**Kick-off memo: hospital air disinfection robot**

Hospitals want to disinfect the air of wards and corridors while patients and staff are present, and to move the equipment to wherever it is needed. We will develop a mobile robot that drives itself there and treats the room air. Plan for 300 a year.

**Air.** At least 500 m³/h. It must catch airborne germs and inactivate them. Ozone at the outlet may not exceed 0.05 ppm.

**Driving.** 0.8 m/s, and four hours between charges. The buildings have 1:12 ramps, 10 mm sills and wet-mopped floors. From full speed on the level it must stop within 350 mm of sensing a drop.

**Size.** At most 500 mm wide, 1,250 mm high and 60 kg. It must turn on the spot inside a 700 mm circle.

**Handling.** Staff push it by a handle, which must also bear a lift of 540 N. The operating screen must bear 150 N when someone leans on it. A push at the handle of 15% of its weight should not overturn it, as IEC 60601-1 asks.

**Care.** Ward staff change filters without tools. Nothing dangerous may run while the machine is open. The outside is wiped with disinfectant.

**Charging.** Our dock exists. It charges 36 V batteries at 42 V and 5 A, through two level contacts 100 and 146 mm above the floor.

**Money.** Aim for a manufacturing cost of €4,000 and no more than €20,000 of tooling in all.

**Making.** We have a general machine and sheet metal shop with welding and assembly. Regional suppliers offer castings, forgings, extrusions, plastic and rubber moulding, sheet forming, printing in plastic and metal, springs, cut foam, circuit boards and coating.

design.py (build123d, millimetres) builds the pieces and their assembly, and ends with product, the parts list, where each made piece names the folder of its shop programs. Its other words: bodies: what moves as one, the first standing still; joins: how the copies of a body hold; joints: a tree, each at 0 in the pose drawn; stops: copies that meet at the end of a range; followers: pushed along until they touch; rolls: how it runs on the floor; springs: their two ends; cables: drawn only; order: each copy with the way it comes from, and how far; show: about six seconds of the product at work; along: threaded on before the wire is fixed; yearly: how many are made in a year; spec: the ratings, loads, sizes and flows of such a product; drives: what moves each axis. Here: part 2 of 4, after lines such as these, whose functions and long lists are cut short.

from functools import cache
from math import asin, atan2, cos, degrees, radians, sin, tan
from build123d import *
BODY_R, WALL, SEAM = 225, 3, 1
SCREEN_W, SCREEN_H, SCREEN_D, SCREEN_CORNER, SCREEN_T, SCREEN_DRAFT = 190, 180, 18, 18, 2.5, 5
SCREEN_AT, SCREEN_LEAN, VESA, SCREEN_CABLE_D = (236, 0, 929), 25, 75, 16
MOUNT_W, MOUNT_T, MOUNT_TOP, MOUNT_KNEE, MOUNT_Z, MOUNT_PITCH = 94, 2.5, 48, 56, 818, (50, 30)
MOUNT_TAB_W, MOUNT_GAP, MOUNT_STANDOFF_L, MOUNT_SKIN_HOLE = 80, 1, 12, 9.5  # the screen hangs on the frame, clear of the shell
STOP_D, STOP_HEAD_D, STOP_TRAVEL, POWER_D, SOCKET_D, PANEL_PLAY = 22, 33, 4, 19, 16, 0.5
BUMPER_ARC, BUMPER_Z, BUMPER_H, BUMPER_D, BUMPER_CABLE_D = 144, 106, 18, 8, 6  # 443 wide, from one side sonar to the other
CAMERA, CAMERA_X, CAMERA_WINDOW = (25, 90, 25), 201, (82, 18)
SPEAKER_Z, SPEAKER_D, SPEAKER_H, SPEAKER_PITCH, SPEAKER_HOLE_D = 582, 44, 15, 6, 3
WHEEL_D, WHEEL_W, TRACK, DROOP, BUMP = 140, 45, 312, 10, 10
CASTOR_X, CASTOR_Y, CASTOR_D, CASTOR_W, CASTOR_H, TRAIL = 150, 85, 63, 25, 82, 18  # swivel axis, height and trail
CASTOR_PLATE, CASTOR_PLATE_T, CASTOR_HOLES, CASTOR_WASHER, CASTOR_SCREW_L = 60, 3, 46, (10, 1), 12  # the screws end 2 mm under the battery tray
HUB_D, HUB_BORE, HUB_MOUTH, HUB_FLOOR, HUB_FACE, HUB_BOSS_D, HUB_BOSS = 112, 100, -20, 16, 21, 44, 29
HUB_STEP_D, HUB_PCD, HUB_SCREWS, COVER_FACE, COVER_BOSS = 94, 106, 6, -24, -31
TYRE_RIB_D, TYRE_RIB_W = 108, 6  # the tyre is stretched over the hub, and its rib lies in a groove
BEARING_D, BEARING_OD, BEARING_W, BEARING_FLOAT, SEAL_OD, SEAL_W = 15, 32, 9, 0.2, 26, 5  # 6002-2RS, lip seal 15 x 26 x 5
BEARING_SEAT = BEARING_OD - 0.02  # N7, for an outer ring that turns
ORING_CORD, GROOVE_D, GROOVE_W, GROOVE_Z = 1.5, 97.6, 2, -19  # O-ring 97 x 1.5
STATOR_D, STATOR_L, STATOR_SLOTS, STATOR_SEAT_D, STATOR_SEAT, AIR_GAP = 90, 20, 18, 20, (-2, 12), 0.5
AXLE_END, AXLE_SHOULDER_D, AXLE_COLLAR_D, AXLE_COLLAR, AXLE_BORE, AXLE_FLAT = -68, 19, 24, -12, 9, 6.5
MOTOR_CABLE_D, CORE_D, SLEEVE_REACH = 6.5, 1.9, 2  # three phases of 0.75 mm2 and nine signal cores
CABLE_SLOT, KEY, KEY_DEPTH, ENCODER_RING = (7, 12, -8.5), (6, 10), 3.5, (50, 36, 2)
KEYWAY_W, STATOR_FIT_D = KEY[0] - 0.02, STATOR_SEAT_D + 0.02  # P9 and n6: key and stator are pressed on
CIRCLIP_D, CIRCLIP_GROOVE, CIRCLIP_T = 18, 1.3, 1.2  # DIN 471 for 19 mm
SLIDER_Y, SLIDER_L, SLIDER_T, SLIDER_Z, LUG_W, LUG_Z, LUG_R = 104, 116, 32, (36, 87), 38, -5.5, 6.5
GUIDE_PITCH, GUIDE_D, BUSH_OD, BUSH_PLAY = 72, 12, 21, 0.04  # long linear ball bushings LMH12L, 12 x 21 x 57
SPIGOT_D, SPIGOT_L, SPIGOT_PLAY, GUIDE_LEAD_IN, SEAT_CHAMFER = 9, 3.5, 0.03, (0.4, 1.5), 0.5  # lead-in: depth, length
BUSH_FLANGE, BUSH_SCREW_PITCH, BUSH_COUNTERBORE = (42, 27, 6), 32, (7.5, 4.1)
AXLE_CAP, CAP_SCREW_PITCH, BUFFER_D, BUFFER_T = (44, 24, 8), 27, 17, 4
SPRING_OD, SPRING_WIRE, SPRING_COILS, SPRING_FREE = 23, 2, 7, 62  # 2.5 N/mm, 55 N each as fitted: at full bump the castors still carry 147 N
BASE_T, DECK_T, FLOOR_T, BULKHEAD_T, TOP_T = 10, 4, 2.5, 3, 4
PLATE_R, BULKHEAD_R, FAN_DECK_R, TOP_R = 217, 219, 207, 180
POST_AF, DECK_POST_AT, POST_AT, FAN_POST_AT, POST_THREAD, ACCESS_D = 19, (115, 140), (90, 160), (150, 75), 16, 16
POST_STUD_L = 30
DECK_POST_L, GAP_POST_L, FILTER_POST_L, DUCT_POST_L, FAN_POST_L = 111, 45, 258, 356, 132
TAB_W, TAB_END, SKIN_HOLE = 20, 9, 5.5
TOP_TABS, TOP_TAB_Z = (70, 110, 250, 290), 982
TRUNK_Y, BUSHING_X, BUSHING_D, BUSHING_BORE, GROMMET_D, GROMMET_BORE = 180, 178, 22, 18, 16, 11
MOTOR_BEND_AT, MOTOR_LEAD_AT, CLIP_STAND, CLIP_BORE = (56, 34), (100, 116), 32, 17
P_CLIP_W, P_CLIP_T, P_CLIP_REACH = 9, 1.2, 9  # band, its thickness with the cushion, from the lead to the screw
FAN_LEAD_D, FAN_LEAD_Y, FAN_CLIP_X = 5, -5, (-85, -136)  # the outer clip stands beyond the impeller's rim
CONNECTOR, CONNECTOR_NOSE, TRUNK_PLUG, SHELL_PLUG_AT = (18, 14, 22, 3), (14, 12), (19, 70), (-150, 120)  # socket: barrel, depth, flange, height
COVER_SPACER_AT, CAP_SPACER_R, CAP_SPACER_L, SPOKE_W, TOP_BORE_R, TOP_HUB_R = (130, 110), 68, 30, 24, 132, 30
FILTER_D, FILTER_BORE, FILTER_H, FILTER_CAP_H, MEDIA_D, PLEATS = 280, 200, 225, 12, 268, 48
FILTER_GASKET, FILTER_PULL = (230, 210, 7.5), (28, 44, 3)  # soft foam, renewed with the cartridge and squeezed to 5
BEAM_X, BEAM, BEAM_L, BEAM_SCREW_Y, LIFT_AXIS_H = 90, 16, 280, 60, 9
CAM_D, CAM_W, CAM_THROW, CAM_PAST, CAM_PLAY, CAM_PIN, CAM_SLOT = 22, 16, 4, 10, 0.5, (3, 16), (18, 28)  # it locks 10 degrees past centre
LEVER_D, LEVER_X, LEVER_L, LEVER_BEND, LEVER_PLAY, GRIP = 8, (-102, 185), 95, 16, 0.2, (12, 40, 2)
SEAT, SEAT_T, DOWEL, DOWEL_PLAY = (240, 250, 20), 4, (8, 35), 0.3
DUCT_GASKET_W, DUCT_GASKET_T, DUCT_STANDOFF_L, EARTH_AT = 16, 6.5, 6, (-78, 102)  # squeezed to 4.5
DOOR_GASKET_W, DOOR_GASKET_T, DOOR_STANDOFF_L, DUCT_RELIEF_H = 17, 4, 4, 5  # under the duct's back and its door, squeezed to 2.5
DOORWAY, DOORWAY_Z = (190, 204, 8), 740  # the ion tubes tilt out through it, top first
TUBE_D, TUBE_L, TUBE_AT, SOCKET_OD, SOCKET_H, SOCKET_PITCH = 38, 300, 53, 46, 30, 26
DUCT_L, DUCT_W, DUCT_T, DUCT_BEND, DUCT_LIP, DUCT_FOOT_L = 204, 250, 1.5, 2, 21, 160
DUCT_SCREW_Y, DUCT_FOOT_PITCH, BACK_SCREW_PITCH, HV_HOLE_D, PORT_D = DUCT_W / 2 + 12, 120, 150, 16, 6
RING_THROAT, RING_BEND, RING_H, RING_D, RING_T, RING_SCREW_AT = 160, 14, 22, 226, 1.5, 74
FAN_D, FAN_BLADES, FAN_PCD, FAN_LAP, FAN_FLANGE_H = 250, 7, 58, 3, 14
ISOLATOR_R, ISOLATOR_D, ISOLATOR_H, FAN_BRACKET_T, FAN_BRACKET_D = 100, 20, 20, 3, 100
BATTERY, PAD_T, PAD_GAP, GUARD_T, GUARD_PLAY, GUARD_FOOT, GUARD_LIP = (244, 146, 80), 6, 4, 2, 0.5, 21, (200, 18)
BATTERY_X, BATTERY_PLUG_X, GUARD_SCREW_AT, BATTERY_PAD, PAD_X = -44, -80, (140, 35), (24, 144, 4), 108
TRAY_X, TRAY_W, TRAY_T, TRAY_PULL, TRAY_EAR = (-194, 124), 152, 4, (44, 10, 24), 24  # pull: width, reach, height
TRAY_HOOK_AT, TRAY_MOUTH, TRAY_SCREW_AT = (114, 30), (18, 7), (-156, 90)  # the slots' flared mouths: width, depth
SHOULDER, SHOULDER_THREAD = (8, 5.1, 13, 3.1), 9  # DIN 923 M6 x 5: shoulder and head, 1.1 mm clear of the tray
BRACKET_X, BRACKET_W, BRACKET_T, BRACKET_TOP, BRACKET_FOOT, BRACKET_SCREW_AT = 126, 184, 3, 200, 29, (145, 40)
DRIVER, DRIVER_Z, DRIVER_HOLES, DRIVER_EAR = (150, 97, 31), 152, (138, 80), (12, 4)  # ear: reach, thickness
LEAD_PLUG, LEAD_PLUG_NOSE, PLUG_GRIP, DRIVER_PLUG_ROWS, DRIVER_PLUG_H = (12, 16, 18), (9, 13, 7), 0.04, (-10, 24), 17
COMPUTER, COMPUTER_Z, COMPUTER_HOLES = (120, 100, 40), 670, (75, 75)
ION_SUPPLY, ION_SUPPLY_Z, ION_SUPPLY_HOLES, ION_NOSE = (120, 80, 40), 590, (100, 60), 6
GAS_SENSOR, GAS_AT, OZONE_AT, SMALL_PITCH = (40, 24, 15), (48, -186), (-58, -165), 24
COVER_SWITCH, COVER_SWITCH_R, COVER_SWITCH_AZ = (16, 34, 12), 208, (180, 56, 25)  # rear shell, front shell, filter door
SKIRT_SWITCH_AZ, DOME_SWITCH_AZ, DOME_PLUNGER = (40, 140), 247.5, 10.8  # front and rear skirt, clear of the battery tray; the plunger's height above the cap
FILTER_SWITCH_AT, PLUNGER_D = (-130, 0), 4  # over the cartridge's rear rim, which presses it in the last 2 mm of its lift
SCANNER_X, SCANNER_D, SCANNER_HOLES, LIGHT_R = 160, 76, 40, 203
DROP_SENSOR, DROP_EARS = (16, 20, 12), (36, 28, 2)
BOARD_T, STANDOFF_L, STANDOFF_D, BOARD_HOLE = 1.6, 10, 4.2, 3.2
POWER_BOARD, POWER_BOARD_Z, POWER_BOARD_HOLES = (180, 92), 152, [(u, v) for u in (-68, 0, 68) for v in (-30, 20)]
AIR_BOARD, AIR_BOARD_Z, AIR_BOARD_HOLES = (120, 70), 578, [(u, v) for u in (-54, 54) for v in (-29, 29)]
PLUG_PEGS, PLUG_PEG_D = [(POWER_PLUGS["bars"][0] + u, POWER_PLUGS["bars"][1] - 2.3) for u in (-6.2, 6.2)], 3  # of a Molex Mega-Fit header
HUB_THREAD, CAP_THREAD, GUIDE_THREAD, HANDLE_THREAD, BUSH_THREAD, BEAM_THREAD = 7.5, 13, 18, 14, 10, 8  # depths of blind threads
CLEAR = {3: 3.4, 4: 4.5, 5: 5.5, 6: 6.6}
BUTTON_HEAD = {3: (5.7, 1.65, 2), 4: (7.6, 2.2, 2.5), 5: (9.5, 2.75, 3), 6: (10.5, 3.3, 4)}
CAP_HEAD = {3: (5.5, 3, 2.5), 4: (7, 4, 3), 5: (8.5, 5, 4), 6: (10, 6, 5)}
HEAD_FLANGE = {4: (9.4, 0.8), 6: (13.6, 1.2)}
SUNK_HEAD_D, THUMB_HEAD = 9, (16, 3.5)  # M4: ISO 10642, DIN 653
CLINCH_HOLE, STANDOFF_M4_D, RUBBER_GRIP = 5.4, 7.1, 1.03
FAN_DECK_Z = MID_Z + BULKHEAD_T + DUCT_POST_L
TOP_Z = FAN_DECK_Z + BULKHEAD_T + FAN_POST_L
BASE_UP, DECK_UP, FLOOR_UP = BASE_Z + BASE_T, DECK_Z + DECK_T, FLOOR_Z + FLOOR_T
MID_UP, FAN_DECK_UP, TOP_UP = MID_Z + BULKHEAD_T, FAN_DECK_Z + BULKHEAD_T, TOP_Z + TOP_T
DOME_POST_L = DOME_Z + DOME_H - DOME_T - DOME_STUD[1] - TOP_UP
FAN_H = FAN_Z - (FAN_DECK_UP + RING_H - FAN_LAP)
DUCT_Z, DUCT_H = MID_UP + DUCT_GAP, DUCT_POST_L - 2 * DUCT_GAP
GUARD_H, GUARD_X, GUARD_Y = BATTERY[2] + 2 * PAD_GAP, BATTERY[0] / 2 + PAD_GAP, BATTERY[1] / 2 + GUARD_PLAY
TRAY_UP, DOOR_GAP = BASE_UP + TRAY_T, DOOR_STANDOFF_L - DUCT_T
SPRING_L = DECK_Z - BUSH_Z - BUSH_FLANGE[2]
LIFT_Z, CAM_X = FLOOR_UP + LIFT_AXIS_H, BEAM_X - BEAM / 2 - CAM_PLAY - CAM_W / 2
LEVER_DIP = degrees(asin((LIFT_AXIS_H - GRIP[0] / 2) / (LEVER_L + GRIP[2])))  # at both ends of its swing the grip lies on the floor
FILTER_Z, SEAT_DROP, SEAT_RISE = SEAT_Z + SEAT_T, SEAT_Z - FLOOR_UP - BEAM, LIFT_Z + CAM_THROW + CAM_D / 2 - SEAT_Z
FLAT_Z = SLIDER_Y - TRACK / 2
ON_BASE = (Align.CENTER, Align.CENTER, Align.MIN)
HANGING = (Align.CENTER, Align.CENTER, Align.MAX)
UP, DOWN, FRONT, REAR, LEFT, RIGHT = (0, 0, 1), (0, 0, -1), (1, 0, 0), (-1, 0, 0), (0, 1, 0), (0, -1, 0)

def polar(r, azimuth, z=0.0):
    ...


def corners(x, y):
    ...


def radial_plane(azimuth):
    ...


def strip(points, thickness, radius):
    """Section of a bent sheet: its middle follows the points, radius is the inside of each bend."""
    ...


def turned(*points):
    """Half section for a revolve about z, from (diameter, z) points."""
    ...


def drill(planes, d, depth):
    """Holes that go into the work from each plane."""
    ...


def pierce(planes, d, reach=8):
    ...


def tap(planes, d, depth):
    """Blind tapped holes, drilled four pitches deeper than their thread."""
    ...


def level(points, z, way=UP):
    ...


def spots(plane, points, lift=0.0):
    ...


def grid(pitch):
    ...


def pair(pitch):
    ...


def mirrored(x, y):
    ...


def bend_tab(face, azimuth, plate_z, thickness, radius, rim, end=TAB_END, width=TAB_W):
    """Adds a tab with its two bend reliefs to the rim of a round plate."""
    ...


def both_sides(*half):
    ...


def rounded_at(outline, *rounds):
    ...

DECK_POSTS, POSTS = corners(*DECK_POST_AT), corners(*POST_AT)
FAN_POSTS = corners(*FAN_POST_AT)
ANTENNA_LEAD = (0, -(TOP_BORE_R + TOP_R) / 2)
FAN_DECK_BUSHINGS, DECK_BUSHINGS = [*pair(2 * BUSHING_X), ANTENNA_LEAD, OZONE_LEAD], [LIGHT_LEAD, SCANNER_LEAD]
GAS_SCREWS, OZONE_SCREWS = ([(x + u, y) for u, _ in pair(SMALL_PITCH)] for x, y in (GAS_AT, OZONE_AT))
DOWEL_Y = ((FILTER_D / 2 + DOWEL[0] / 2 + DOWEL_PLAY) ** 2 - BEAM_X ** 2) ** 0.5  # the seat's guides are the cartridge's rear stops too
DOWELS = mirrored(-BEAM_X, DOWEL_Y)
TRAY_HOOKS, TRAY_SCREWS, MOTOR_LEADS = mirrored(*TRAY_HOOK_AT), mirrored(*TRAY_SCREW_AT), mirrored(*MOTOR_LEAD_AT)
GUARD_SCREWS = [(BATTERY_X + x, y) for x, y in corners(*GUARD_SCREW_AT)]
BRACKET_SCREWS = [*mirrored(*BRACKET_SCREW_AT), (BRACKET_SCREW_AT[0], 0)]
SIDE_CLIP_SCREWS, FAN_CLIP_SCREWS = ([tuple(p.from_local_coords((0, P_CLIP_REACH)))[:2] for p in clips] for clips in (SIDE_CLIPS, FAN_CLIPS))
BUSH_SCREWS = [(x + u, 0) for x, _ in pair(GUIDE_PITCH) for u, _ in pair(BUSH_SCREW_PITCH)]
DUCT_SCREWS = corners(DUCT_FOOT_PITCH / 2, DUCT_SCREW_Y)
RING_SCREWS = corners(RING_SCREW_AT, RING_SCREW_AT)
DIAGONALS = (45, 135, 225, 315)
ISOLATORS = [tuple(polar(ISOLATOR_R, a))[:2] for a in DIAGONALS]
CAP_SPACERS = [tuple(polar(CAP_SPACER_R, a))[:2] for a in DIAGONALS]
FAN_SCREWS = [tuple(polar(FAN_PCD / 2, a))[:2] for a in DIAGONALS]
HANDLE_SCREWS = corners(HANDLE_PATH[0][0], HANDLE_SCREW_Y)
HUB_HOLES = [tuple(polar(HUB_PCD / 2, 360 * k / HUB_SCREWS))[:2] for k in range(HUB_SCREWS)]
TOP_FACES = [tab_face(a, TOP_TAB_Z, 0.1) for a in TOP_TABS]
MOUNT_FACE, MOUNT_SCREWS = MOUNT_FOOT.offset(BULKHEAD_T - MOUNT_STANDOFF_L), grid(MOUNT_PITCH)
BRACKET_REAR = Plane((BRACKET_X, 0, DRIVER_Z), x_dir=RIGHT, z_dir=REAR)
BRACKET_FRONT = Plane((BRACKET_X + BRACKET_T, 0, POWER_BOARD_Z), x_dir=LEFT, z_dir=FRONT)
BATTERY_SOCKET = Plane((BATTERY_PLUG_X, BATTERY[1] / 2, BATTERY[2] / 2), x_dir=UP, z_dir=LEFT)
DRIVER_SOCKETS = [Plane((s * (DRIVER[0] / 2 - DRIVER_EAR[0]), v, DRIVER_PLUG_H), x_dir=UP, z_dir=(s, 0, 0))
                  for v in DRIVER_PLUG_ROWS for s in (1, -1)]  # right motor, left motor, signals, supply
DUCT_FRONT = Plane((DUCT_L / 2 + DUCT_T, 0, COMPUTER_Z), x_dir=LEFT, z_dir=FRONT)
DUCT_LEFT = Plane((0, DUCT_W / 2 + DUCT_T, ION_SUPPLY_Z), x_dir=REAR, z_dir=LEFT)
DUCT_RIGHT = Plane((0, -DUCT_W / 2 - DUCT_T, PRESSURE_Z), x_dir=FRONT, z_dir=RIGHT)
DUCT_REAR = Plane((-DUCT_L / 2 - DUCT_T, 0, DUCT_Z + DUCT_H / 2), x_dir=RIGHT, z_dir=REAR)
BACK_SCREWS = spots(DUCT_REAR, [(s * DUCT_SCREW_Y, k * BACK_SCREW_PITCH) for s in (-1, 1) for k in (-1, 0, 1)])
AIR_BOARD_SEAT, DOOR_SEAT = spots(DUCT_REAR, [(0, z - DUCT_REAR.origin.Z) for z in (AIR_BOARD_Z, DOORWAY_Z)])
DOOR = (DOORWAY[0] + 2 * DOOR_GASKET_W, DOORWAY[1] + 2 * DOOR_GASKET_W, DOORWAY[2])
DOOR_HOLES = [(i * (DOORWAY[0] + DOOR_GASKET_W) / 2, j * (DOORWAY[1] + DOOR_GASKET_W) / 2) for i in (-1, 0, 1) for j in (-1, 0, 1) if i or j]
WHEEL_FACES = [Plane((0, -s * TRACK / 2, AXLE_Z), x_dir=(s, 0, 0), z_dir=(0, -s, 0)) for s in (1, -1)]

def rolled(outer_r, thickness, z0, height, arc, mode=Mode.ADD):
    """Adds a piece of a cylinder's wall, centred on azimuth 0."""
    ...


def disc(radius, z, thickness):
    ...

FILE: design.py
def make_fan_deck():
    with BuildPart() as piece:
        disc(FAN_DECK_R, FAN_DECK_Z, BULKHEAD_T)
        bend_tab(MOUNT_FACE, 0, FAN_DECK_Z, BULKHEAD_T, BULKHEAD_T + 1, FAN_DECK_R, MOUNT_PITCH[1] / 2 + TAB_END, MOUNT_TAB_W)
        pierce(level([(0, 0)], FAN_DECK_Z), RING_THROAT + 2 * RING_BEND)
        pierce(spots(MOUNT_FACE, MOUNT_SCREWS), STANDOFF_M4_D)
        pierce(level(RING_SCREWS, FAN_DECK_Z), CLINCH_HOLE)
        pierce(level(POSTS + FAN_POSTS, FAN_DECK_Z), CLEAR[6])
        pierce(level(FAN_DECK_BUSHINGS, FAN_DECK_Z), GROMMET_D)
        pierce(level(OZONE_SCREWS, FAN_DECK_Z), CLEAR[3])
    return piece.part


def make_top_plate():
    with BuildPart() as piece:
        disc(TOP_R, TOP_Z, TOP_T)
        with BuildSketch(Plane.XY.offset(TOP_Z)) as windows:
            Circle(TOP_BORE_R)
            Circle(TOP_HUB_R, mode=Mode.SUBTRACT)
            for a in DIAGONALS[:2]:
                Rectangle(2 * TOP_R, SPOKE_W, a, mode=Mode.SUBTRACT)
            fillet(windows.vertices().filter_by(lambda v: abs(v.Y) > 1), 6)
        extrude(amount=TOP_T, mode=Mode.SUBTRACT)
        for face, azimuth in zip(TOP_FACES, TOP_TABS):
            bend_tab(face, azimuth, TOP_Z, TOP_T, TOP_T + 1, TOP_R)
        pierce(TOP_FACES, CLINCH_HOLE)
        pierce(level(FAN_POSTS + HANDLE_SCREWS + [(0, 0)], TOP_Z), CLEAR[6])
        pierce(level(ISOLATORS, TOP_Z), CLEAR[4])
        pierce(level(CAP_SPACERS, TOP_Z), 4)
        pierce(level([ANTENNA_LEAD], TOP_Z), GROMMET_D)
    return piece.part


def post(length):
    with BuildPart() as piece:
        with BuildSketch():
            RegularPolygon(POST_AF / 2, 6, major_radius=False)
        extrude(amount=length)
        tap(level([(0, 0)], length) + level([(0, 0)], 0, DOWN), 6, POST_THREAD)
    return piece.part


def make_deck_post():
    return post(DECK_POST_L)


def make_gap_post():
    return post(GAP_POST_L)


def make_filter_upright():
    return post(FILTER_POST_L)


def make_duct_upright():
    return post(DUCT_POST_L)


def make_fan_post():
    return post(FAN_POST_L)


def make_dome_post():
    return post(DOME_POST_L)


def flange(plane, length, points, thickness, radius, notch):
    """Adds a flange whose section lies in the plane, after cutting the notch (centre, size) that holds its reliefs."""
    with Locations(plane * Pos(*notch[0])):
        Box(*notch[1], length + 2 * thickness, mode=Mode.SUBTRACT)
    extrude(plane * strip(points, thickness, radius), length / 2, both=True)


def make_battery_guard():
    t, x, y, top = GUARD_T, GUARD_X + GUARD_T / 2, GUARD_Y + GUARD_T / 2, TRAY_UP + GUARD_H + GUARD_T / 2
    leg = [(x + t / 2 + GUARD_FOOT, TRAY_UP + t / 2), (x, TRAY_UP + t / 2), (x, top)]
    with BuildPart() as piece:
        extrude(Plane.XZ * strip(leg + [(-u, z) for u, z in leg[::-1]], t, t), GUARD_Y + t, both=True)
        for azimuth in (90, 270):
            flange(radial_plane(azimuth), GUARD_LIP[0], [(y - 5, top), (y, top), (y, top - GUARD_LIP[1])], t, t, ((y, top), (10, 2 * t)))
        pierce(level(corners(*GUARD_SCREW_AT), TRAY_UP), CLINCH_HOLE, 3)
    return piece.part


def make_battery_tray():
    """It slides on the base plate; its two flared slots go under the heads of shoulder screws."""
    (rear, front), (width, reach, height), z = TRAY_X, TRAY_PULL, BASE_UP + TRAY_T / 2
    (mouth, flare), slot = TRAY_MOUTH, SHOULDER[0] + PANEL_PLAY
    with BuildPart() as piece:
        with BuildSketch(Plane.XY.offset(BASE_UP)) as outline:
            with Locations(((rear + front) / 2, 0)):
                RectangleRounded(front - rear, TRAY_W, 6)
            with Locations((TRAY_SCREW_AT[0], 0)):
                RectangleRounded(TRAY_EAR, 2 * TRAY_SCREW_AT[1] + TRAY_EAR, 6)
            for x, y in TRAY_HOOKS:
                SlotCenterPoint((front, y), (x, y), slot, mode=Mode.SUBTRACT)
                Polygon((front - flare, y - slot / 2), (front, y - mouth / 2), (front, y + mouth / 2), (front - flare, y + slot / 2), align=None, mode=Mode.SUBTRACT)
            fillet([v for v in outline.vertices() if v.X > front - flare - 1e-3 and abs(v.Y) < TRAY_W / 3], 2)
        extrude(amount=TRAY_T)
        extrude(Plane.XZ * strip([(rear, z), (rear - reach, z), (rear - reach, BASE_UP + height)], TRAY_T, TRAY_T + 1), width / 2, both=True)
        pierce(level(TRAY_SCREWS, BASE_UP), SKIN_HOLE)
        with Locations(*level(GUARD_SCREWS, BASE_UP, DOWN)):
            CounterSinkHole(CLEAR[4] / 2, SUNK_HEAD_D / 2, TRAY_T, 90)
    return piece.part


def make_board_bracket():
    """It stands on the base plate, with the power board on its front and the motor driver, which it cools, on its back."""
    x, z = BRACKET_X + BRACKET_T / 2, BASE_UP + BRACKET_T / 2
    with BuildPart() as piece:
        extrude(Plane.XZ * strip([(x, BRACKET_TOP), (x, z), (BRACKET_X + BRACKET_FOOT, z)], BRACKET_T, BRACKET_T + 1), BRACKET_W / 2, both=True)
        fillet(piece.edges().filter_by(Axis.X).group_by(Axis.Z)[-1] + piece.edges().filter_by(Axis.Z).group_by(Axis.X)[-1], 4)
        pierce(level(BRACKET_SCREWS, BASE_UP), CLINCH_HOLE)
        pierce(spots(BRACKET_REAR, grid(DRIVER_HOLES)), 4)
        pierce(spots(BRACKET_FRONT, POWER_BOARD_HOLES), STANDOFF_D)
    return piece.part


def make_battery_pad():
    with BuildPart() as piece:
        with BuildSketch():
            RectangleRounded(*BATTERY_PAD)
        extrude(amount=PAD_T)
    return piece.part


# ======================================================================== wheel units (axis z, +z outward, -y down)
AXLE_PROFILE = ((BEARING_D - 1, AXLE_END), (BEARING_D, AXLE_END + 0.5), (BEARING_D, -HUB_FLOOR), (AXLE_SHOULDER_D, -HUB_FLOOR),
                (AXLE_SHOULDER_D, AXLE_COLLAR), (AXLE_COLLAR_D, AXLE_COLLAR), (AXLE_COLLAR_D, STATOR_SEAT[0]), (STATOR_FIT_D, STATOR_SEAT[0]),
                (STATOR_FIT_D, STATOR_SEAT[1] - 1), (AXLE_SHOULDER_D, STATOR_SEAT[1] - 0.5), (AXLE_SHOULDER_D, HUB_FLOOR), (BEARING_D, HUB_FLOOR),
                (BEARING_D, HUB_FLOOR + BEARING_W - 0.5), (BEARING_D - 1, HUB_FLOOR + BEARING_W))
AXLE_BORE_END, KEY_Z, FLAT_L = CABLE_SLOT[2] + 3, sum(STATOR_SEAT) / 2, AXLE_CAP[1] + 0.3
AXLE_BORE_TIP = AXLE_BORE_END + AXLE_BORE / 2 / tan(radians(140 / 2))


def make_axle():
    with BuildPart() as piece:
        revolve(turned((0, AXLE_END), *AXLE_PROFILE, (0, AXLE_PROFILE[-1][1])), Axis.Z)
        revolve(turned((0, AXLE_END), (AXLE_BORE, AXLE_END), (AXLE_BORE, AXLE_BORE_END), (0, AXLE_BORE_TIP)), Axis.Z, mode=Mode.SUBTRACT)
        near, far = STATOR_SEAT[1], STATOR_SEAT[1] + CIRCLIP_GROOVE
        revolve(turned((CIRCLIP_D, near), (STATOR_SEAT_D, near), (STATOR_SEAT_D, far), (CIRCLIP_D, far)), Axis.Z, mode=Mode.SUBTRACT)
        with Locations((0, -AXLE_FLAT - 5, FLAT_Z)):
            Box(20, 10, FLAT_L, mode=Mode.SUBTRACT)
        with BuildSketch(Plane.XZ):
            with Locations((0, CABLE_SLOT[2])):
                SlotOverall(CABLE_SLOT[1], CABLE_SLOT[0], 90)
        extrude(amount=AXLE_COLLAR_D, mode=Mode.SUBTRACT)
        with BuildSketch(Plane.XZ.offset(STATOR_SEAT_D / 2 - KEY_DEPTH)):
            with Locations((0, KEY_Z)):
                SlotOverall(KEY[1], KEYWAY_W, 90)  # DIN 6885 A 6 x 6
        extrude(amount=KEY[0], mode=Mode.SUBTRACT)
    return piece.part


POCKET_END = HUB_FLOOR + BEARING_W + BEARING_FLOAT
HUB_INSIDE = ((HUB_BORE + 1.6, HUB_MOUTH), (HUB_BORE, HUB_MOUTH + 0.8), (HUB_BORE, STATOR_L / 2 + 1), (HUB_STEP_D, STATOR_L / 2 + 1), (HUB_STEP_D, HUB_FLOOR),
              (BEARING_OD + 1, HUB_FLOOR), (BEARING_SEAT, HUB_FLOOR + 0.5), (BEARING_SEAT, POCKET_END), (SEAL_OD, POCKET_END), (SEAL_OD, POCKET_END + 1))
HUB_OUTSIDE = ((HUB_D - 1, HUB_MOUTH), (HUB_D, HUB_MOUTH + 0.5), (HUB_D, HUB_FACE - 1))
HUB_BACK = ((HUB_BOSS_D - 6, HUB_BOSS), (HUB_BOSS_D + 10, HUB_FACE), (HUB_D - 2, HUB_FACE), (HUB_D, HUB_FACE - 1))


def make_hub():
    with BuildPart() as piece:
        revolve(turned(*HUB_OUTSIDE, *HUB_BACK[-2::-1], (0, HUB_BOSS), (0, HUB_INSIDE[-1][1]), *HUB_INSIDE[::-1]), Axis.Z)
        revolve(turned(*[(d, s * TYRE_RIB_W / 2) for d, s in ((TYRE_RIB_D, -1), (HUB_D, -1), (HUB_D, 1), (TYRE_RIB_D, 1))]), Axis.Z, mode=Mode.SUBTRACT)
        tap(level(HUB_HOLES, HUB_MOUTH, DOWN), 3, HUB_THREAD)
    return piece.part


PILOT_D, RING_SEAT = HUB_BORE - 0.05, -HUB_FLOOR - 0.5
COVER_INSIDE = ((ENCODER_RING[0] + 0.1, -HUB_FLOOR), (ENCODER_RING[0] + 0.1, RING_SEAT), (BEARING_OD + 1, RING_SEAT), (BEARING_SEAT, RING_SEAT - 0.5),
                (BEARING_SEAT, -HUB_FLOOR - BEARING_W), (SEAL_OD, -HUB_FLOOR - BEARING_W), (SEAL_OD, COVER_BOSS))
COVER_OUTSIDE = ((PILOT_D - 0.8, -HUB_FLOOR), (PILOT_D, -HUB_FLOOR - 0.4), (PILOT_D, HUB_MOUTH), (HUB_D - 0.5, HUB_MOUTH), (HUB_D - 0.5, COVER_FACE))
COVER_BACK = ((HUB_BOSS_D - 6, COVER_BOSS), (HUB_BOSS_D + 8, COVER_FACE), (HUB_D - 0.5, COVER_FACE))


def make_hub_cover():
    with BuildPart() as piece:
        revolve(turned(*COVER_OUTSIDE, *COVER_BACK[-2::-1], *COVER_INSIDE[::-1]), Axis.Z)
        revolve(turned((GROOVE_D, GROOVE_Z), (HUB_BORE, GROOVE_Z), (HUB_BORE, GROOVE_Z + GROOVE_W), (GROOVE_D, GROOVE_Z + GROOVE_W)), Axis.Z, mode=Mode.SUBTRACT)
        drill(level(HUB_HOLES, HUB_MOUTH), CLEAR[3], HUB_MOUTH - COVER_FACE)
    return piece.part


def slider_outline():
    low, high = SLIDER_Z
    outline = both_sides((LUG_W / 2, LUG_Z), (LUG_W / 2, low), (SLIDER_L / 2, low), (SLIDER_L / 2, high))
    with BuildSketch() as side:
        add(rounded_at(outline, ((LUG_W / 2, low), LUG_R), ((SLIDER_L / 2, low), 2), ((SLIDER_L / 2, high), 2)))
        SlotCenterPoint((0, -10), (0, 0), BEARING_D + 0.05, mode=Mode.SUBTRACT)
    return side.sketch


def make_slider():
    with BuildPart() as piece:
        extrude(Plane.XZ * slider_outline(), SLIDER_T / 2, both=True)
        drill(level(pair(GUIDE_PITCH), SLIDER_Z[1]), BUSH_OD, SLIDER_Z[1] - SLIDER_Z[0])
        chamfer(piece.edges().filter_by(GeomType.CIRCLE).group_by(Axis.Z)[-1], SEAT_CHAMFER)
        tap(level(BUSH_SCREWS, SLIDER_Z[1]), 4, BUSH_THREAD)
        tap(level(pair(CAP_SCREW_PITCH), LUG_Z, DOWN), 5, CAP_THREAD)
    return piece.part


def make_axle_cap():
    with BuildPart() as piece:
        with BuildSketch():
            RectangleRounded(*AXLE_CAP[:2], 3)
        extrude(amount=AXLE_CAP[2])
        pierce(level(pair(CAP_SCREW_PITCH), 0), CLEAR[5])
    return piece.part


SPIGOT_FIT = SPIGOT_D - SPIGOT_PLAY
GUIDE_FOOT = [(SPIGOT_FIT - 2 * SEAT_CHAMFER, -SPIGOT_L), (SPIGOT_FIT, SEAT_CHAMFER - SPIGOT_L), (SPIGOT_FIT, 0), (GUIDE_D - 2 * GUIDE_LEAD_IN[0], 0), (GUIDE_D, GUIDE_LEAD_IN[1])]
GUIDE_HEAD = [(d, DECK_POST_L - z) for d, z in GUIDE_FOOT]


def make_guide_post():
    """Both ends are alike: a spigot for the plate's reamed hole, a faced shoulder, and a lead-in for the bushing's seals."""
    low, high = GUIDE_FOOT[0][1], GUIDE_HEAD[0][1]
    with BuildPart() as piece:
        revolve(turned((0, low), *GUIDE_FOOT, *GUIDE_HEAD[::-1], (0, high)), Axis.Z)
        tap(level([(0, 0)], high) + level([(0, 0)], low, DOWN), 6, GUIDE_THREAD)
    return piece.part


def make_spring():
    return tube(SPRING_OD, SPRING_OD - 2 * SPRING_WIRE, SPRING_L)


# ======================================================================== air unit
def make_duct():
    t, x, y = DUCT_T, (DUCT_L + DUCT_T) / 2, (DUCT_W + DUCT_T) / 2
    wall = [(-x + t + DOOR_GAP, DUCT_W / 2 + DUCT_LIP), (-x + t + DOOR_GAP, y), (x, y)]
    foot = [(y, DUCT_Z + DUCT_RELIEF_H), (y, DUCT_Z + t / 2), (DUCT_W / 2 + DUCT_LIP, DUCT_Z + t / 2)]
    with BuildPart() as piece:
        extrude(Plane.XY.offset(DUCT_Z) * strip(wall + [(u, -v) for u, v in wall[::-1]], t, DUCT_BEND), DUCT_H, dir=UP)
        for azimuth in (90, 270):
            flange(radial_plane(azimuth), DUCT_FOOT_L, foot, t, DUCT_BEND, ((y, DUCT_Z), (2 * t, 2 * DUCT_RELIEF_H)))
        pierce(spots(DUCT_FRONT, grid(COMPUTER_HOLES)) + spots(DUCT_LEFT, grid(ION_SUPPLY_HOLES)), CLEAR[4], 4)
        pierce(BACK_SCREWS, STANDOFF_M4_D)
        pierce(level(DUCT_SCREWS, DUCT_Z), STANDOFF_M4_D, 4)
        pierce([DUCT_LEFT], HV_HOLE_D, 4)
        pierce([DUCT_RIGHT], PORT_D, 4)
        pierce(spots(DUCT_RIGHT, pair(SMALL_PITCH)), CLEAR[3], 4)
    return piece.part


def make_duct_back():
    """It closes the duct on the bench, so that all four walls come down on their gaskets together."""
    with BuildPart() as piece:
        with BuildSketch(DUCT_REAR):
            RectangleRounded(DUCT_W + 2 * DUCT_LIP, DUCT_H, 2)
            with Locations(DUCT_REAR.to_local_coords(DOOR_SEAT.origin)):
                RectangleRounded(*DOORWAY, mode=Mode.SUBTRACT)
        extrude(amount=-DUCT_T)
        pierce(BACK_SCREWS, SKIN_HOLE)
        pierce(spots(DOOR_SEAT, DOOR_HOLES), STANDOFF_M4_D)
        pierce(spots(AIR_BOARD_SEAT, AIR_BOARD_HOLES), STANDOFF_D)
    return piece.part


def make_duct_door():
    """It goes on square to its gasket, and carries nothing."""
    with BuildPart() as piece:
        with BuildSketch():
            RectangleRounded(*DOOR)
        extrude(amount=DUCT_T)
        pierce(level(DOOR_HOLES, 0), SKIN_HOLE)
    return piece.part


DUCT_GASKET_OUTSIDE, DUCT_GASKET_INSIDE = ((DUCT_L + way * DUCT_GASKET_W, DUCT_W + way * DUCT_GASKET_W, r) for way, r in ((1, 6), (-1, 3)))


def make_duct_gasket():
    with BuildPart() as piece:
        with BuildSketch():
            RectangleRounded(*DUCT_GASKET_OUTSIDE)
            RectangleRounded(*DUCT_GASKET_INSIDE, mode=Mode.SUBTRACT)
        extrude(amount=DUCT_GASKET_T)
    return piece.part


def make_filter_gasket():
    return tube(*FILTER_GASKET)


BACK_GASKET, BACK_GASKET_HOLES = (DOOR_GASKET_W, DUCT_H, 1), [(0, k * BACK_SCREW_PITCH) for k in (-1, 0, 1)]


def make_back_gasket():
    with BuildPart() as piece:
        with BuildSketch():
            RectangleRounded(*BACK_GASKET)
        extrude(amount=DOOR_GASKET_T)
        pierce(level(BACK_GASKET_HOLES, 0), STANDOFF_M4_D)
    return piece.part


def make_door_gasket():
    with BuildPart() as piece:
        with BuildSketch():
            RectangleRounded(*DOOR)
            RectangleRounded(*DOORWAY, mode=Mode.SUBTRACT)
        extrude(amount=DOOR_GASKET_T)
        pierce(level(DOOR_HOLES, 0), STANDOFF_M4_D)
    return piece.part


def make_filter_seat():
    with BuildPart() as piece:
        with BuildSketch():
            RectangleRounded(*SEAT)
        extrude(amount=SEAT_T)
        pierce(level(DOWELS, 0), DOWEL[0] + DOWEL_PLAY)
    return piece.part


BEAM_BEARING = Plane((BEAM / 2, 0, LIFT_AXIS_H), z_dir=FRONT)


def make_lift_beam():
    """Front and rear are alike; only the rear one gets dowels."""
    with BuildPart() as piece:
        Box(BEAM, BEAM_L, BEAM, align=ON_BASE)
        drill([BEAM_BEARING], LEVER_D + LEVER_PLAY, BEAM)
        drill(level(mirrored(0, DOWEL_Y), BEAM), DOWEL[0], BEAM)
        tap(level(mirrored(0, BEAM_SCREW_Y), 0, DOWN), 4, BEAM_THREAD)
    return piece.part


CAM_BORE_AT, CAM_BORE_D = (0, -CAM_THROW), LEVER_D + LEVER_PLAY / 2
CAM_PIN_HOLE = Plane((CAM_D / 2, -CAM_THROW, CAM_W / 2), z_dir=FRONT)


def make_lift_cam():
    with BuildPart() as piece:
        Cylinder(CAM_D / 2, CAM_W, align=ON_BASE)
        drill(level([CAM_BORE_AT], CAM_W), CAM_BORE_D, CAM_W)
        drill([CAM_PIN_HOLE], CAM_PIN[0], CAM_D)
    return piece.part


LEVER_HOLES = [Plane((x, 0, 0), z_dir=Vector(RIGHT).rotate(Axis.X, LEVER_DIP - CAM_PAST)).offset(LEVER_D / 2) for x in (-CAM_X, CAM_X)]


def make_lift_lever():
    with BuildPart() as piece:
        with BuildLine():
            FilletPolyline((LEVER_X[0], 0), (LEVER_X[1], 0), (LEVER_X[1], LEVER_L), radius=LEVER_BEND)
        with BuildSketch(Plane.YZ.offset(LEVER_X[0])):
            Circle(LEVER_D / 2)
        sweep()
        pierce(LEVER_HOLES, CAM_PIN[0], 2 * LEVER_D)
    return piece.part


def make_inlet_ring():
    r = (RING_THROAT + RING_T) / 2
    with BuildPart() as piece:
        revolve(Plane.XZ * strip([(RING_D / 2, RING_T / 2), (r, RING_T / 2), (r, RING_H)], RING_T, RING_BEND - RING_T), Axis.Z)
        pierce(level(RING_SCREWS, 0), CLEAR[4])
    return piece.part


def make_fan_bracket():
    """Its fifth arm carries the motor's lead out past the impeller, and lies between the two."""
    with BuildPart() as piece:
        with BuildSketch() as outline:
            Circle(FAN_BRACKET_D / 2)
            for a in DIAGONALS[:2]:
                SlotCenterToCenter(2 * ISOLATOR_R, SPOKE_W, a)
            SlotCenterPoint((FAN_CLIP_X[-1] / 2, 0), (FAN_CLIP_X[-1], 0), SPOKE_W)
            fillet([v for v in outline.vertices() if abs(Vector(v).length - FAN_BRACKET_D / 2) < 1e-3 and abs(v.Y) > 1], 6)
        extrude(amount=FAN_BRACKET_T)
        pierce(level(ISOLATORS + FAN_SCREWS, 0), CLEAR[4])
        pierce(level(FAN_CLIP_SCREWS, 0), CLINCH_HOLE)
        pierce(level([(0, 0)], 0), BUSHING_D)
    return piece.part

def board(size, holes, pegs=()):
    with BuildPart() as piece:
        with BuildSketch():
            RectangleRounded(*size, 3)
        extrude(amount=BOARD_T)
        pierce(level(holes, 0), BOARD_HOLE)
        if pegs:
            pierce(level(pegs, 0), PLUG_PEG_D)
    return piece.part


def make_power_board():
    return board(POWER_BOARD, POWER_BOARD_HOLES, PLUG_PEGS)


def make_air_board():
    return board(AIR_BOARD, AIR_BOARD_HOLES)


# ======================================================================== bought parts
def lathed(*points):
    with BuildPart() as piece:
        revolve(turned(*points), Axis.Z)
    return piece.part


def tube(outer, inner, length):
    return lathed((inner, 0), (outer, 0), (outer, length), (inner, length))


def hex_socket(key, z, depth):
    with BuildSketch(Plane.XY.offset(z)) as socket:
        RegularPolygon(key / 2, 6, major_radius=False)
    extrude(socket.sketch, -depth, mode=Mode.SUBTRACT)


@cache
def button_screw(d, length):
    head, height, key = BUTTON_HEAD[d]
    with BuildPart() as piece:
        revolve(turned((0, -length), (0.8 * d, -length), (d, 0.1 * d - length), (d, 0), (head, 0), (head, 0.15 * height), (0.85 * head, 0.55 * height), (0.5 * head, height), (0, height)), Axis.Z)
        hex_socket(key, height, 0.6 * height)
    return piece.part


@cache
def flanged_screw(d, length):
    """ISO 7380-2."""
    across, thickness = HEAD_FLANGE[d]
    with BuildPart() as piece:
        add(button_screw(d, length))
        Cylinder(across / 2, thickness, align=ON_BASE)
    return piece.part


def make_castor_screw():
    d, thickness = CASTOR_WASHER
    with BuildPart() as piece:
        Cylinder(d / 2, thickness, align=ON_BASE)
        with Locations((0, 0, thickness)):
            add(button_screw(5, CASTOR_SCREW_L))
    return piece.part


@cache
def cap_screw(d, length):
    head, height, key = CAP_HEAD[d]
    with BuildPart() as piece:
        revolve(turned((0, -length), (0.8 * d, -length), (d, 0.1 * d - length), (d, 0), (head, 0), (head, 0.9 * height), (0.9 * head, height), (0, height)), Axis.Z)
        hex_socket(key, height, 0.55 * height)
    return piece.part


def make_post_stud():
    with BuildPart() as piece:
        revolve(turned((0, -POST_STUD_L), (4.8, -POST_STUD_L), (6, 0.6 - POST_STUD_L), (6, 0), (0, 0)), Axis.Z)
        hex_socket(3, 0, 3.5)
    return piece.part


def make_sunk_screw():
    with BuildPart() as piece:
        revolve(turned((0, -8), (3.2, -8), (4, -7.6), (4, 2 - SUNK_HEAD_D / 2), (SUNK_HEAD_D, 0), (0, 0)), Axis.Z)
        hex_socket(2.5, 0, 1.5)
    return piece.part


@cache
def make_thumb_screw():
    d, h = THUMB_HEAD
    with BuildPart() as piece:
        revolve(turned((0, -10), (3.2, -10), (4, -9.6), (4, 0), (d, 0), (d, h - 0.5), (d - 1, h), (0, h)), Axis.Z)
        with PolarLocations(d / 2, 24):
            Box(0.6, 0.6, h, rotation=(0, 0, 45), align=ON_BASE, mode=Mode.SUBTRACT)
    return piece.part


def make_shoulder_screw():
    d, length, head, height = SHOULDER
    with BuildPart() as piece:
        revolve(turned((0, -SHOULDER_THREAD), (4.8, -SHOULDER_THREAD), (6, 0.6 - SHOULDER_THREAD), (6, 0), (d, 0), (d, length), (head, length), (head, length + height), (0, length + height)), Axis.Z)
        with Locations((0, 0, length + height)):
            Box(1.6, head, height, mode=Mode.SUBTRACT)
    return piece.part


def dowel(d, length):
    return lathed((0, 0), (0.8 * d, 0), (d, 0.1 * d), (d, length - 0.1 * d), (0.8 * d, length), (0, length))


def make_spring_pin():
    """As it sits in its hole, with its slot closed."""
    d, length = CAM_PIN
    return lathed((0.6 * d, 0), (0.9 * d, 0), (d, 0.5), (d, length - 0.5), (0.9 * d, length), (0.6 * d, length))


def make_clinch_nut():
    return lathed((4, -0.9), (CLINCH_HOLE, -0.9), (CLINCH_HOLE, 0), (7.9, 0), (7.9, 2), (4, 2))


def stud(d, length):
    return lathed((0, 0), (d, 0), (d, length - 0.12 * d), (0.76 * d, length), (0, length))


def lock_nut(d, across, height, overall):
    with BuildPart() as piece:
        add(panel_nut(d, across, height))
        revolve(turned((d, height), (0.94 * across, height), (0.8 * across, overall), (d, overall)), Axis.Z)
    return piece.part


def bearing_ring(outer, inner):
    with BuildPart() as piece:
        add(tube(outer, inner, BEARING_W))
        chamfer(piece.edges().filter_by(GeomType.CIRCLE).filter_by(lambda e: 2 * round(e.radius, 3) in (BEARING_D, BEARING_OD)), 0.3)
    return piece.part


def make_guide_bush():
    length, width, height = BUSH_FLANGE
    with BuildPart() as piece:
        with BuildSketch():
            Circle(length / 2)
            Rectangle(length, width, mode=Mode.INTERSECT)
        extrude(amount=height)
        Cylinder((BUSH_OD - BUSH_PLAY / 2) / 2, SLIDER_Z[1] - SLIDER_Z[0], align=HANGING)
        chamfer(piece.edges().sort_by(Axis.Z)[0], 0.5)
        with Locations((0, 0, height)):
            Hole((GUIDE_D + BUSH_PLAY) / 2)
        with Locations(*level(pair(BUSH_SCREW_PITCH), height)):
            CounterBoreHole(CLEAR[4] / 2, BUSH_COUNTERBORE[0] / 2, BUSH_COUNTERBORE[1])
    return piece.part


def panel_nut(d, across, height):
    with BuildPart() as piece:
        with BuildSketch():
            RegularPolygon(across / 2, 6, major_radius=False)
            Circle(d / 2, mode=Mode.SUBTRACT)
        extrude(amount=height)
    return piece.part


def panel_part(d, depth, flange_d, flange_h, recess_d=0):
    """A round unit that goes into a panel: flange on z = 0, barrel below."""
    face = [(recess_d, flange_h), (recess_d, flange_h - 1), (0, flange_h - 1)] if recess_d else [(0, flange_h)]
    return lathed((0, -depth), (d - 1, -depth), (d, 0.5 - depth), (d, 0), (flange_d, 0), (flange_d, flange_h - 0.6), (flange_d - 1.2, flange_h), *face)


def make_stop_button():
    return lathed((0, -42), (STOP_D, -42), (STOP_D, 0), (STOP_D + 7, 0), (STOP_D + 7, 3), (14, 3), (14, -12), (0, -12))


def make_stop_mushroom():
    z = 3 + STOP_TRAVEL
    return lathed((0, -6), (13.9, -6), (13.9, z), (STOP_HEAD_D, z), (STOP_HEAD_D, z + 4), (STOP_HEAD_D - 5, z + 6.5), (14, z + 8), (0, z + 8))


def spacer(length):
    """Hexagon spacer M4, male and female."""
    with BuildPart() as piece:
        with BuildSketch():
            RegularPolygon(4, 6, major_radius=False)
        extrude(amount=length)
        Cylinder(2, 6, align=HANGING)
        drill(level([(0, 0)], length), 4, 10)
    return piece.part


def make_isolator():
    return lathed((0, -7), (4, -7), (4, 0), (ISOLATOR_D, 0), (ISOLATOR_D, -ISOLATOR_H), (4, -ISOLATOR_H), (4, 7 - ISOLATOR_H), (0, 7 - ISOLATOR_H))


def grommet(hole, bore):
    """A rubber grommet, oversize for its hole."""
    grip = hole * RUBBER_GRIP
    return lathed((bore, -7), (hole - 1, -7), (grip, -6), (grip, 0), (hole + 4, 0), (hole + 4, 1.5), (bore, 1.5))


def unit(size, holes=(), d=4, fins=0):
    """A boxed unit that stands on z = 0, with tapped holes in its underside."""
    with BuildPart() as piece:
        with BuildSketch():
            RectangleRounded(*size[:2], 3)
        extrude(amount=size[2])
        if holes:
            drill(level(holes, 0, DOWN), d, 8)
        if fins:
            with Locations((0, 0, size[2])):
                with GridLocations(8, 0, fins, 1):
                    Box(5, size[1], 16, mode=Mode.SUBTRACT)
    return piece.part


def eared_unit(size, ears):
    """A boxed unit that stands on z = 0, with an ear for an M3 screw at each end of y."""
    length, pitch, thickness = ears
    with BuildPart() as piece:
        with BuildSketch():
            RectangleRounded(size[0], length, 3)
        extrude(amount=thickness)
        Box(*size, align=ON_BASE)
        pierce(level(mirrored(0, pitch / 2), 0), CLEAR[3])
    return piece.part


def make_drop_sensor():
    with BuildPart() as piece:
        add(eared_unit(DROP_SENSOR, DROP_EARS))
        drill(level([(0, 0)], DROP_SENSOR[2]), 10, 1)
    return piece.part


def make_trunk_socket():
    with BuildPart() as piece:
        add(panel_part(*CONNECTOR))
        drill(level([(0, 0)], CONNECTOR[3]), *CONNECTOR_NOSE)
    return piece.part


def make_trunk_plug():
    (nose, depth), (d, length) = CONNECTOR_NOSE, TRUNK_PLUG
    return lathed((0, -depth), (nose - 1, -depth), (nose, 0.5 - depth), (nose, 0), (d, 0), (d, length - 6), (d - 3, length), (0, length))


def make_lever_grip():
    d, length, end = GRIP
    return lathed((0, end), (d, end), (d, end - length), (LEVER_D / RUBBER_GRIP, end - length), (LEVER_D / RUBBER_GRIP, 0), (0, 0))


def make_relief_seal():
    """Fills a bend relief of the duct, and spreads on the inside of its wall."""
    with BuildPart() as piece:
        Box(DUCT_T, DUCT_T, DUCT_RELIEF_H, align=ON_BASE)
        with Locations((0, -DUCT_T, 0)):
            Box(2 * DUCT_RELIEF_H, DUCT_T, 2 * DUCT_RELIEF_H, align=ON_BASE)
    return piece.part


def make_battery():
    with BuildPart() as piece:
        add(unit(BATTERY))
        with Locations(BATTERY_SOCKET):
            Box(*LEAD_PLUG_NOSE, align=HANGING, mode=Mode.SUBTRACT)
    return piece.part


def make_motor_driver():
    reach, thickness = DRIVER_EAR
    with BuildPart() as piece:
        Box(*DRIVER[:2], thickness, align=ON_BASE)
        Box(DRIVER[0] - 2 * reach, *DRIVER[1:], align=ON_BASE)
        pierce(level(grid(DRIVER_HOLES), 0), CLEAR[4], 5)
        with Locations(*DRIVER_SOCKETS):
            Box(*LEAD_PLUG_NOSE, align=HANGING, mode=Mode.SUBTRACT)
    return piece.part


def make_lead_plug():
    with BuildPart() as piece:
        add(unit(LEAD_PLUG))
        Box(LEAD_PLUG_NOSE[0] + PLUG_GRIP, LEAD_PLUG_NOSE[1] + PLUG_GRIP, LEAD_PLUG_NOSE[2], align=HANGING)
        chamfer(piece.edges().group_by(Axis.Z)[0], 0.5)
    return piece.part


def p_clip(d):
    """It stands on z = 0 and grips a lead that runs along x."""
    with BuildPart() as piece:
        with BuildSketch(Plane.YZ):
            Rectangle(P_CLIP_REACH + P_CLIP_W / 2, 2 * P_CLIP_T, align=Align.MIN)
            with Locations((0, P_CLIP_T + d / 2)):
                Circle(d / 2 + P_CLIP_T)
                Circle(d / 2, mode=Mode.SUBTRACT)
        extrude(amount=P_CLIP_W / 2, both=True)
        pierce(level([(0, P_CLIP_REACH)], 0), CLEAR[4])
    return piece.part


def make_ion_supply():
    """Its insulating nose carries the leads through the duct's wall."""
    with BuildPart() as piece:
        add(unit(ION_SUPPLY, grid(ION_SUPPLY_HOLES)))
        Cylinder((HV_HOLE_D - 1) / 2, ION_NOSE, align=HANGING)
    return piece.part


def make_cable_clip():
    with BuildPart() as piece:
        Box(16, 16, 1.5, align=ON_BASE)
        Box(4, 4, CLIP_STAND - CLIP_BORE / 2 - 0.5, align=ON_BASE)
        with BuildSketch(Plane((0, 0, CLIP_STAND), z_dir=FRONT)):
            Circle(CLIP_BORE / 2 + 1.5)
            Circle(CLIP_BORE / 2, mode=Mode.SUBTRACT)
        extrude(amount=2, both=True)
    return piece.part


def make_cover_switch():
    with BuildPart() as piece:
        add(unit(COVER_SWITCH, [(0, v) for v, _ in pair(SMALL_PITCH)], 3))
        with Locations(Plane((0, 0, COVER_SWITCH[2] / 2), z_dir=FRONT)):
            Cylinder(PLUNGER_D / 2, BODY_R - WALL - COVER_SWITCH_R - 0.02, align=ON_BASE)
    return piece.part


def make_filter_switch():
    """Its plunger reaches down through the bulkhead to the clamped cartridge."""
    with BuildPart() as piece:
        add(unit(COVER_SWITCH, mirrored(0, SMALL_PITCH / 2), 3))
        Cylinder(PLUNGER_D / 2, MID_UP - FILTER_Z - FILTER_H - SEAT_RISE, align=HANGING)
    return piece.part


def make_dome_switch():
    """It hangs under the cap, and its plunger reaches up to the dome."""
    with BuildPart() as piece:
        add(unit(COVER_SWITCH, mirrored(0, SMALL_PITCH / 2), 3))
        Cylinder(PLUNGER_D / 2, WALL + DOME_PLUNGER, align=HANGING)
    return piece.part


def make_depth_camera():
    with BuildPart() as piece:
        add(unit(CAMERA, [(0, v) for v, _ in pair(SMALL_PITCH)], 3))
        drill(spots(Plane((CAMERA[0] / 2, 0, CAMERA[2] / 2), x_dir=LEFT, z_dir=FRONT), [(-28, 0), (0, 0), (28, 0)]), 10, 1)
    return piece.part


def make_touch_screen():
    with BuildPart() as piece:
        with BuildSketch():
            RectangleRounded(SCREEN_W - 24, SCREEN_H - 24, 8)
        extrude(amount=SCREEN_D - SCREEN_T - 2)
        with BuildSketch(Plane.XY.offset(SCREEN_D - SCREEN_T - 2)):
            RectangleRounded(SCREEN_W - 7, SCREEN_H - 7, SCREEN_CORNER - 3.5)
        extrude(amount=2)
        drill(level(grid((VESA, VESA)), 0, DOWN), 4, 8)
    return piece.part


def make_speaker():
    """Its foam rim takes the curve of the shell."""
    with BuildPart() as piece:
        revolve(turned((0, -SPEAKER_H), (SPEAKER_D - 8, -SPEAKER_H), (SPEAKER_D, -6), (SPEAKER_D, 0), (SPEAKER_D - 8, 0), (14, -5), (0, -4)), Axis.Z)
        with Locations(Plane((0, 0, WALL - BODY_R), z_dir=LEFT)):
            Cylinder(BODY_R - WALL, 2 * SPEAKER_D, mode=Mode.INTERSECT)
    return piece.part


SCANNER_BASE_H, SCANNER_H = 26, 42  # the beam leaves half way up the head


def make_scanner_base():
    with BuildPart() as piece:
        Cylinder(SCANNER_D / 2, SCANNER_BASE_H, align=ON_BASE)
        drill(level(grid((SCANNER_HOLES, SCANNER_HOLES)), 0, DOWN), 4, 8)
    return piece.part


def make_scanner_head():
    return lathed((0, SCANNER_BASE_H), (SCANNER_D - 10, SCANNER_BASE_H), (SCANNER_D - 12, SCANNER_H), (0, SCANNER_H))


def make_bumper():
    with BuildPart() as piece:
        rolled(BODY_R + BUMPER_D, BUMPER_D, BUMPER_Z - BUMPER_H / 2, BUMPER_H, BUMPER_ARC)
        fillet([e for e in piece.edges().filter_by(GeomType.CIRCLE) if e.radius > BODY_R + 1], BUMPER_D - 2)
    return piece.part


def make_castor_plate():
    with BuildPart() as piece:
        with BuildSketch():
            RectangleRounded(CASTOR_PLATE, CASTOR_PLATE, 6)
        extrude(amount=-CASTOR_PLATE_T)
        Cylinder(22, 7, align=HANGING)
        Cylinder(5, 14, align=HANGING)
        pierce(level(grid((CASTOR_HOLES, CASTOR_HOLES)), 0), 6)
    return piece.part


CASTOR_AXLE = (TRAIL, 0, CASTOR_D / 2 - CASTOR_H)


def make_castor_fork():
    z = CASTOR_AXLE[2]
    with BuildPart() as piece:
        with BuildSketch(Plane.XZ):
            Polygon((-14, -12), (TRAIL - 8, z - 6), (TRAIL + 8, z - 6), (TRAIL + 8, z + 6), (17, -12), align=None)
        extrude(amount=CASTOR_W / 2 + 3, both=True)
        with Locations((0, 0, -15)):
            Box(100, CASTOR_W + 1, 60, align=HANGING, mode=Mode.SUBTRACT)
        with Locations((0, 0, -7.05)):
            Cylinder(22, 6, align=HANGING)
        with Locations(Plane(CASTOR_AXLE, z_dir=LEFT)):
            Cylinder(3.98, CASTOR_W + 10)
        pierce([Plane.XY], 10.1, 15)
    return piece.part


def wheel(outer, inner, width, edge):
    with BuildPart() as piece:
        Cylinder(outer / 2, width)
        fillet(piece.edges().filter_by(GeomType.CIRCLE), edge)
        pierce([Plane.XY], inner, width)
    return piece.part


def make_tyre():
    with BuildPart() as piece:
        add(wheel(WHEEL_D, HUB_D / RUBBER_GRIP, WHEEL_W, 6))
        with Locations((0, 0, -TYRE_RIB_W / 2)):
            add(tube(HUB_D, TYRE_RIB_D / RUBBER_GRIP, TYRE_RIB_W))
    return piece.part


def stator_slots():
    with BuildSketch() as slots:
        with PolarLocations(0, STATOR_SLOTS):
            Polygon((31, -2.5), (42, -4.5), (42, 4.5), (31, 2.5), align=None)
    return slots.sketch


def make_stator_core():
    with BuildPart() as piece:
        with BuildSketch():
            Circle(STATOR_D / 2)
            Circle(27, mode=Mode.SUBTRACT)
            add(stator_slots(), mode=Mode.SUBTRACT)
            with PolarLocations(43.5, STATOR_SLOTS):
                Rectangle(4, 2, mode=Mode.SUBTRACT)
        extrude(amount=STATOR_L / 2, both=True)
        revolve(turned((STATOR_SEAT_D, STATOR_SEAT[0]), (34, STATOR_SEAT[0]), (34, 4), (56, 4), (56, 8), (34, 8), (34, STATOR_SEAT[1]), (STATOR_SEAT_D, STATOR_SEAT[1])), Axis.Z)
        with Locations((0, -STATOR_SEAT_D / 2, 0)):
            Box(KEY[0], 5.6, 40, mode=Mode.SUBTRACT)
    return piece.part


def make_stator_winding():
    with BuildPart() as piece:
        extrude(stator_slots(), STATOR_L / 2, both=True)
        for side in (1, -1):
            revolve(turned(*[(d, side * (STATOR_L / 2 + h)) for d, h in ((60, 0), (86, 0), (82, 4), (64, 4))]), Axis.Z)
    return piece.part


def make_key():
    with BuildPart() as piece:
        with BuildSketch(Plane.XZ.offset(STATOR_SEAT_D / 2 - KEY_DEPTH)):
            with Locations((0, KEY_Z)):
                SlotOverall(KEY[1], KEY[0], 90)
        extrude(amount=KEY[0])
    return piece.part


def make_circlip():
    with BuildPart() as piece:
        add(tube(CIRCLIP_D + 6, CIRCLIP_D, CIRCLIP_T))
        Box(2, CIRCLIP_D, 3 * CIRCLIP_T, align=(Align.CENTER, Align.MIN, Align.CENTER), mode=Mode.SUBTRACT)
    return piece.part


def make_slot_sleeve():
    """Lines the axle's cable slot, whose shape it takes, and reaches past its edge into the bore."""
    with BuildPart() as piece:
        with BuildSketch(Plane.XZ.offset(AXLE_BORE / 2 - SLEEVE_REACH)):
            with Locations((0, CABLE_SLOT[2])):
                SlotOverall(CABLE_SLOT[1], CABLE_SLOT[0], 90)
                SlotOverall(CABLE_SLOT[1] - 1, CABLE_SLOT[0] - 1, 90, mode=Mode.SUBTRACT)
        extrude(amount=(AXLE_COLLAR_D - AXLE_BORE) / 2 + SLEEVE_REACH)
        revolve(turned((0, AXLE_END), *AXLE_PROFILE, (0, AXLE_PROFILE[-1][1])), Axis.Z, mode=Mode.INTERSECT)
    return piece.part


def make_o_ring():
    with BuildPart() as piece:
        Torus((GROOVE_D + ORING_CORD) / 2, ORING_CORD / 2)
    return piece.part


def make_filter():
    pleats = lambda r, depth: [tuple(polar(r - depth * (k % 2), 180 * k / PLEATS))[:2] for k in range(2 * PLEATS)]
    with BuildPart() as piece:
        Cylinder(FILTER_D / 2, FILTER_CAP_H, align=ON_BASE)
        with BuildSketch(Plane.XY.offset(FILTER_CAP_H)):
            Polygon(*pleats(MEDIA_D / 2, 14), align=None)
            Polygon(*pleats(FILTER_BORE / 2 + 15, 14), align=None, mode=Mode.SUBTRACT)
        extrude(amount=FILTER_H - 2 * FILTER_CAP_H)
        revolve(turned((FILTER_BORE, FILTER_H - FILTER_CAP_H), (FILTER_D, FILTER_H - FILTER_CAP_H), (FILTER_D, FILTER_H), (FILTER_BORE, FILTER_H)), Axis.Z)
        reach, width, thickness = FILTER_PULL
        with BuildSketch(Plane.XY.offset(FILTER_CAP_H - thickness)):
            with Locations((FILTER_D / 2, 0)):
                RectangleRounded(2 * reach, width, 8)
            with Locations((FILTER_D / 2 + reach / 2 - 2, 0)):
                RectangleRounded(reach - 8, width - 12, 4, mode=Mode.SUBTRACT)
        extrude(amount=thickness)
    return piece.part


def make_tube_socket():
    with BuildPart() as piece:
        Cylinder(SOCKET_OD / 2, SOCKET_H, align=ON_BASE)
        drill(level([(0, 0)], SOCKET_H), 10, 14)
        drill(level(pair(SOCKET_PITCH), 0, DOWN), 4, 8)
    return piece.part


def make_ion_tube():
    return lathed((0, -12), (10, -12), (10, 0), (TUBE_D, 0), (TUBE_D, TUBE_L - 12), (TUBE_D - 6, TUBE_L - 4), (16, TUBE_L), (0, TUBE_L))


def make_fan_motor():
    with BuildPart() as piece:
        revolve(turned((0, 0), (FAN_BRACKET_D, 0), (FAN_BRACKET_D, -FAN_FLANGE_H), (80, -FAN_FLANGE_H), (80, -52), (0, -52)), Axis.Z)
        drill(level(FAN_SCREWS, 0), 4, 8)
    return piece.part


def make_impeller():
    back, eye = -FAN_FLANGE_H - 6, RING_THROAT + 2 * RING_T + 5
    shroud = [(eye, -FAN_H), (eye + 4, -FAN_H), (eye + 16, 10 - FAN_H), (FAN_D, 16 - FAN_H), (FAN_D, 18 - FAN_H), (eye + 13, 12 - FAN_H), (eye, 3 - FAN_H)]
    with BuildPart() as piece:
        with BuildSketch(Plane.XY.offset(back)):
            for k in range(FAN_BLADES):
                a = 360 * k / FAN_BLADES
                SlotArc(Edge.make_three_point_arc(polar(eye / 2 + 3, a), polar(107, a - 20), polar(FAN_D / 2 - 2, a - 40)), 2.5)
        extrude(amount=-FAN_H - back + 3)
        revolve(turned((eye + 2, -FAN_H), (eye + 2, 3 - FAN_H), (eye + 14, 11 - FAN_H), (FAN_D + 2, 17 - FAN_H), (FAN_D + 2, -FAN_H)), Axis.Z, mode=Mode.SUBTRACT)
        revolve(turned(*shroud), Axis.Z)
        revolve(turned((0, -52.5), (80.2, -52.5), (80.2, -FAN_FLANGE_H - 0.1), (92, -FAN_FLANGE_H - 0.1), (92, back + 2), (FAN_D, back + 2), (FAN_D, back - 0.5), (92, back - 0.5), (92, -52), (80, -58), (0, -58)), Axis.Z)
    return piece.part


# ======================================================================== where each copy stands
def on_wheels(z=0.0):
    return [p.offset(z) for p in WHEEL_FACES]
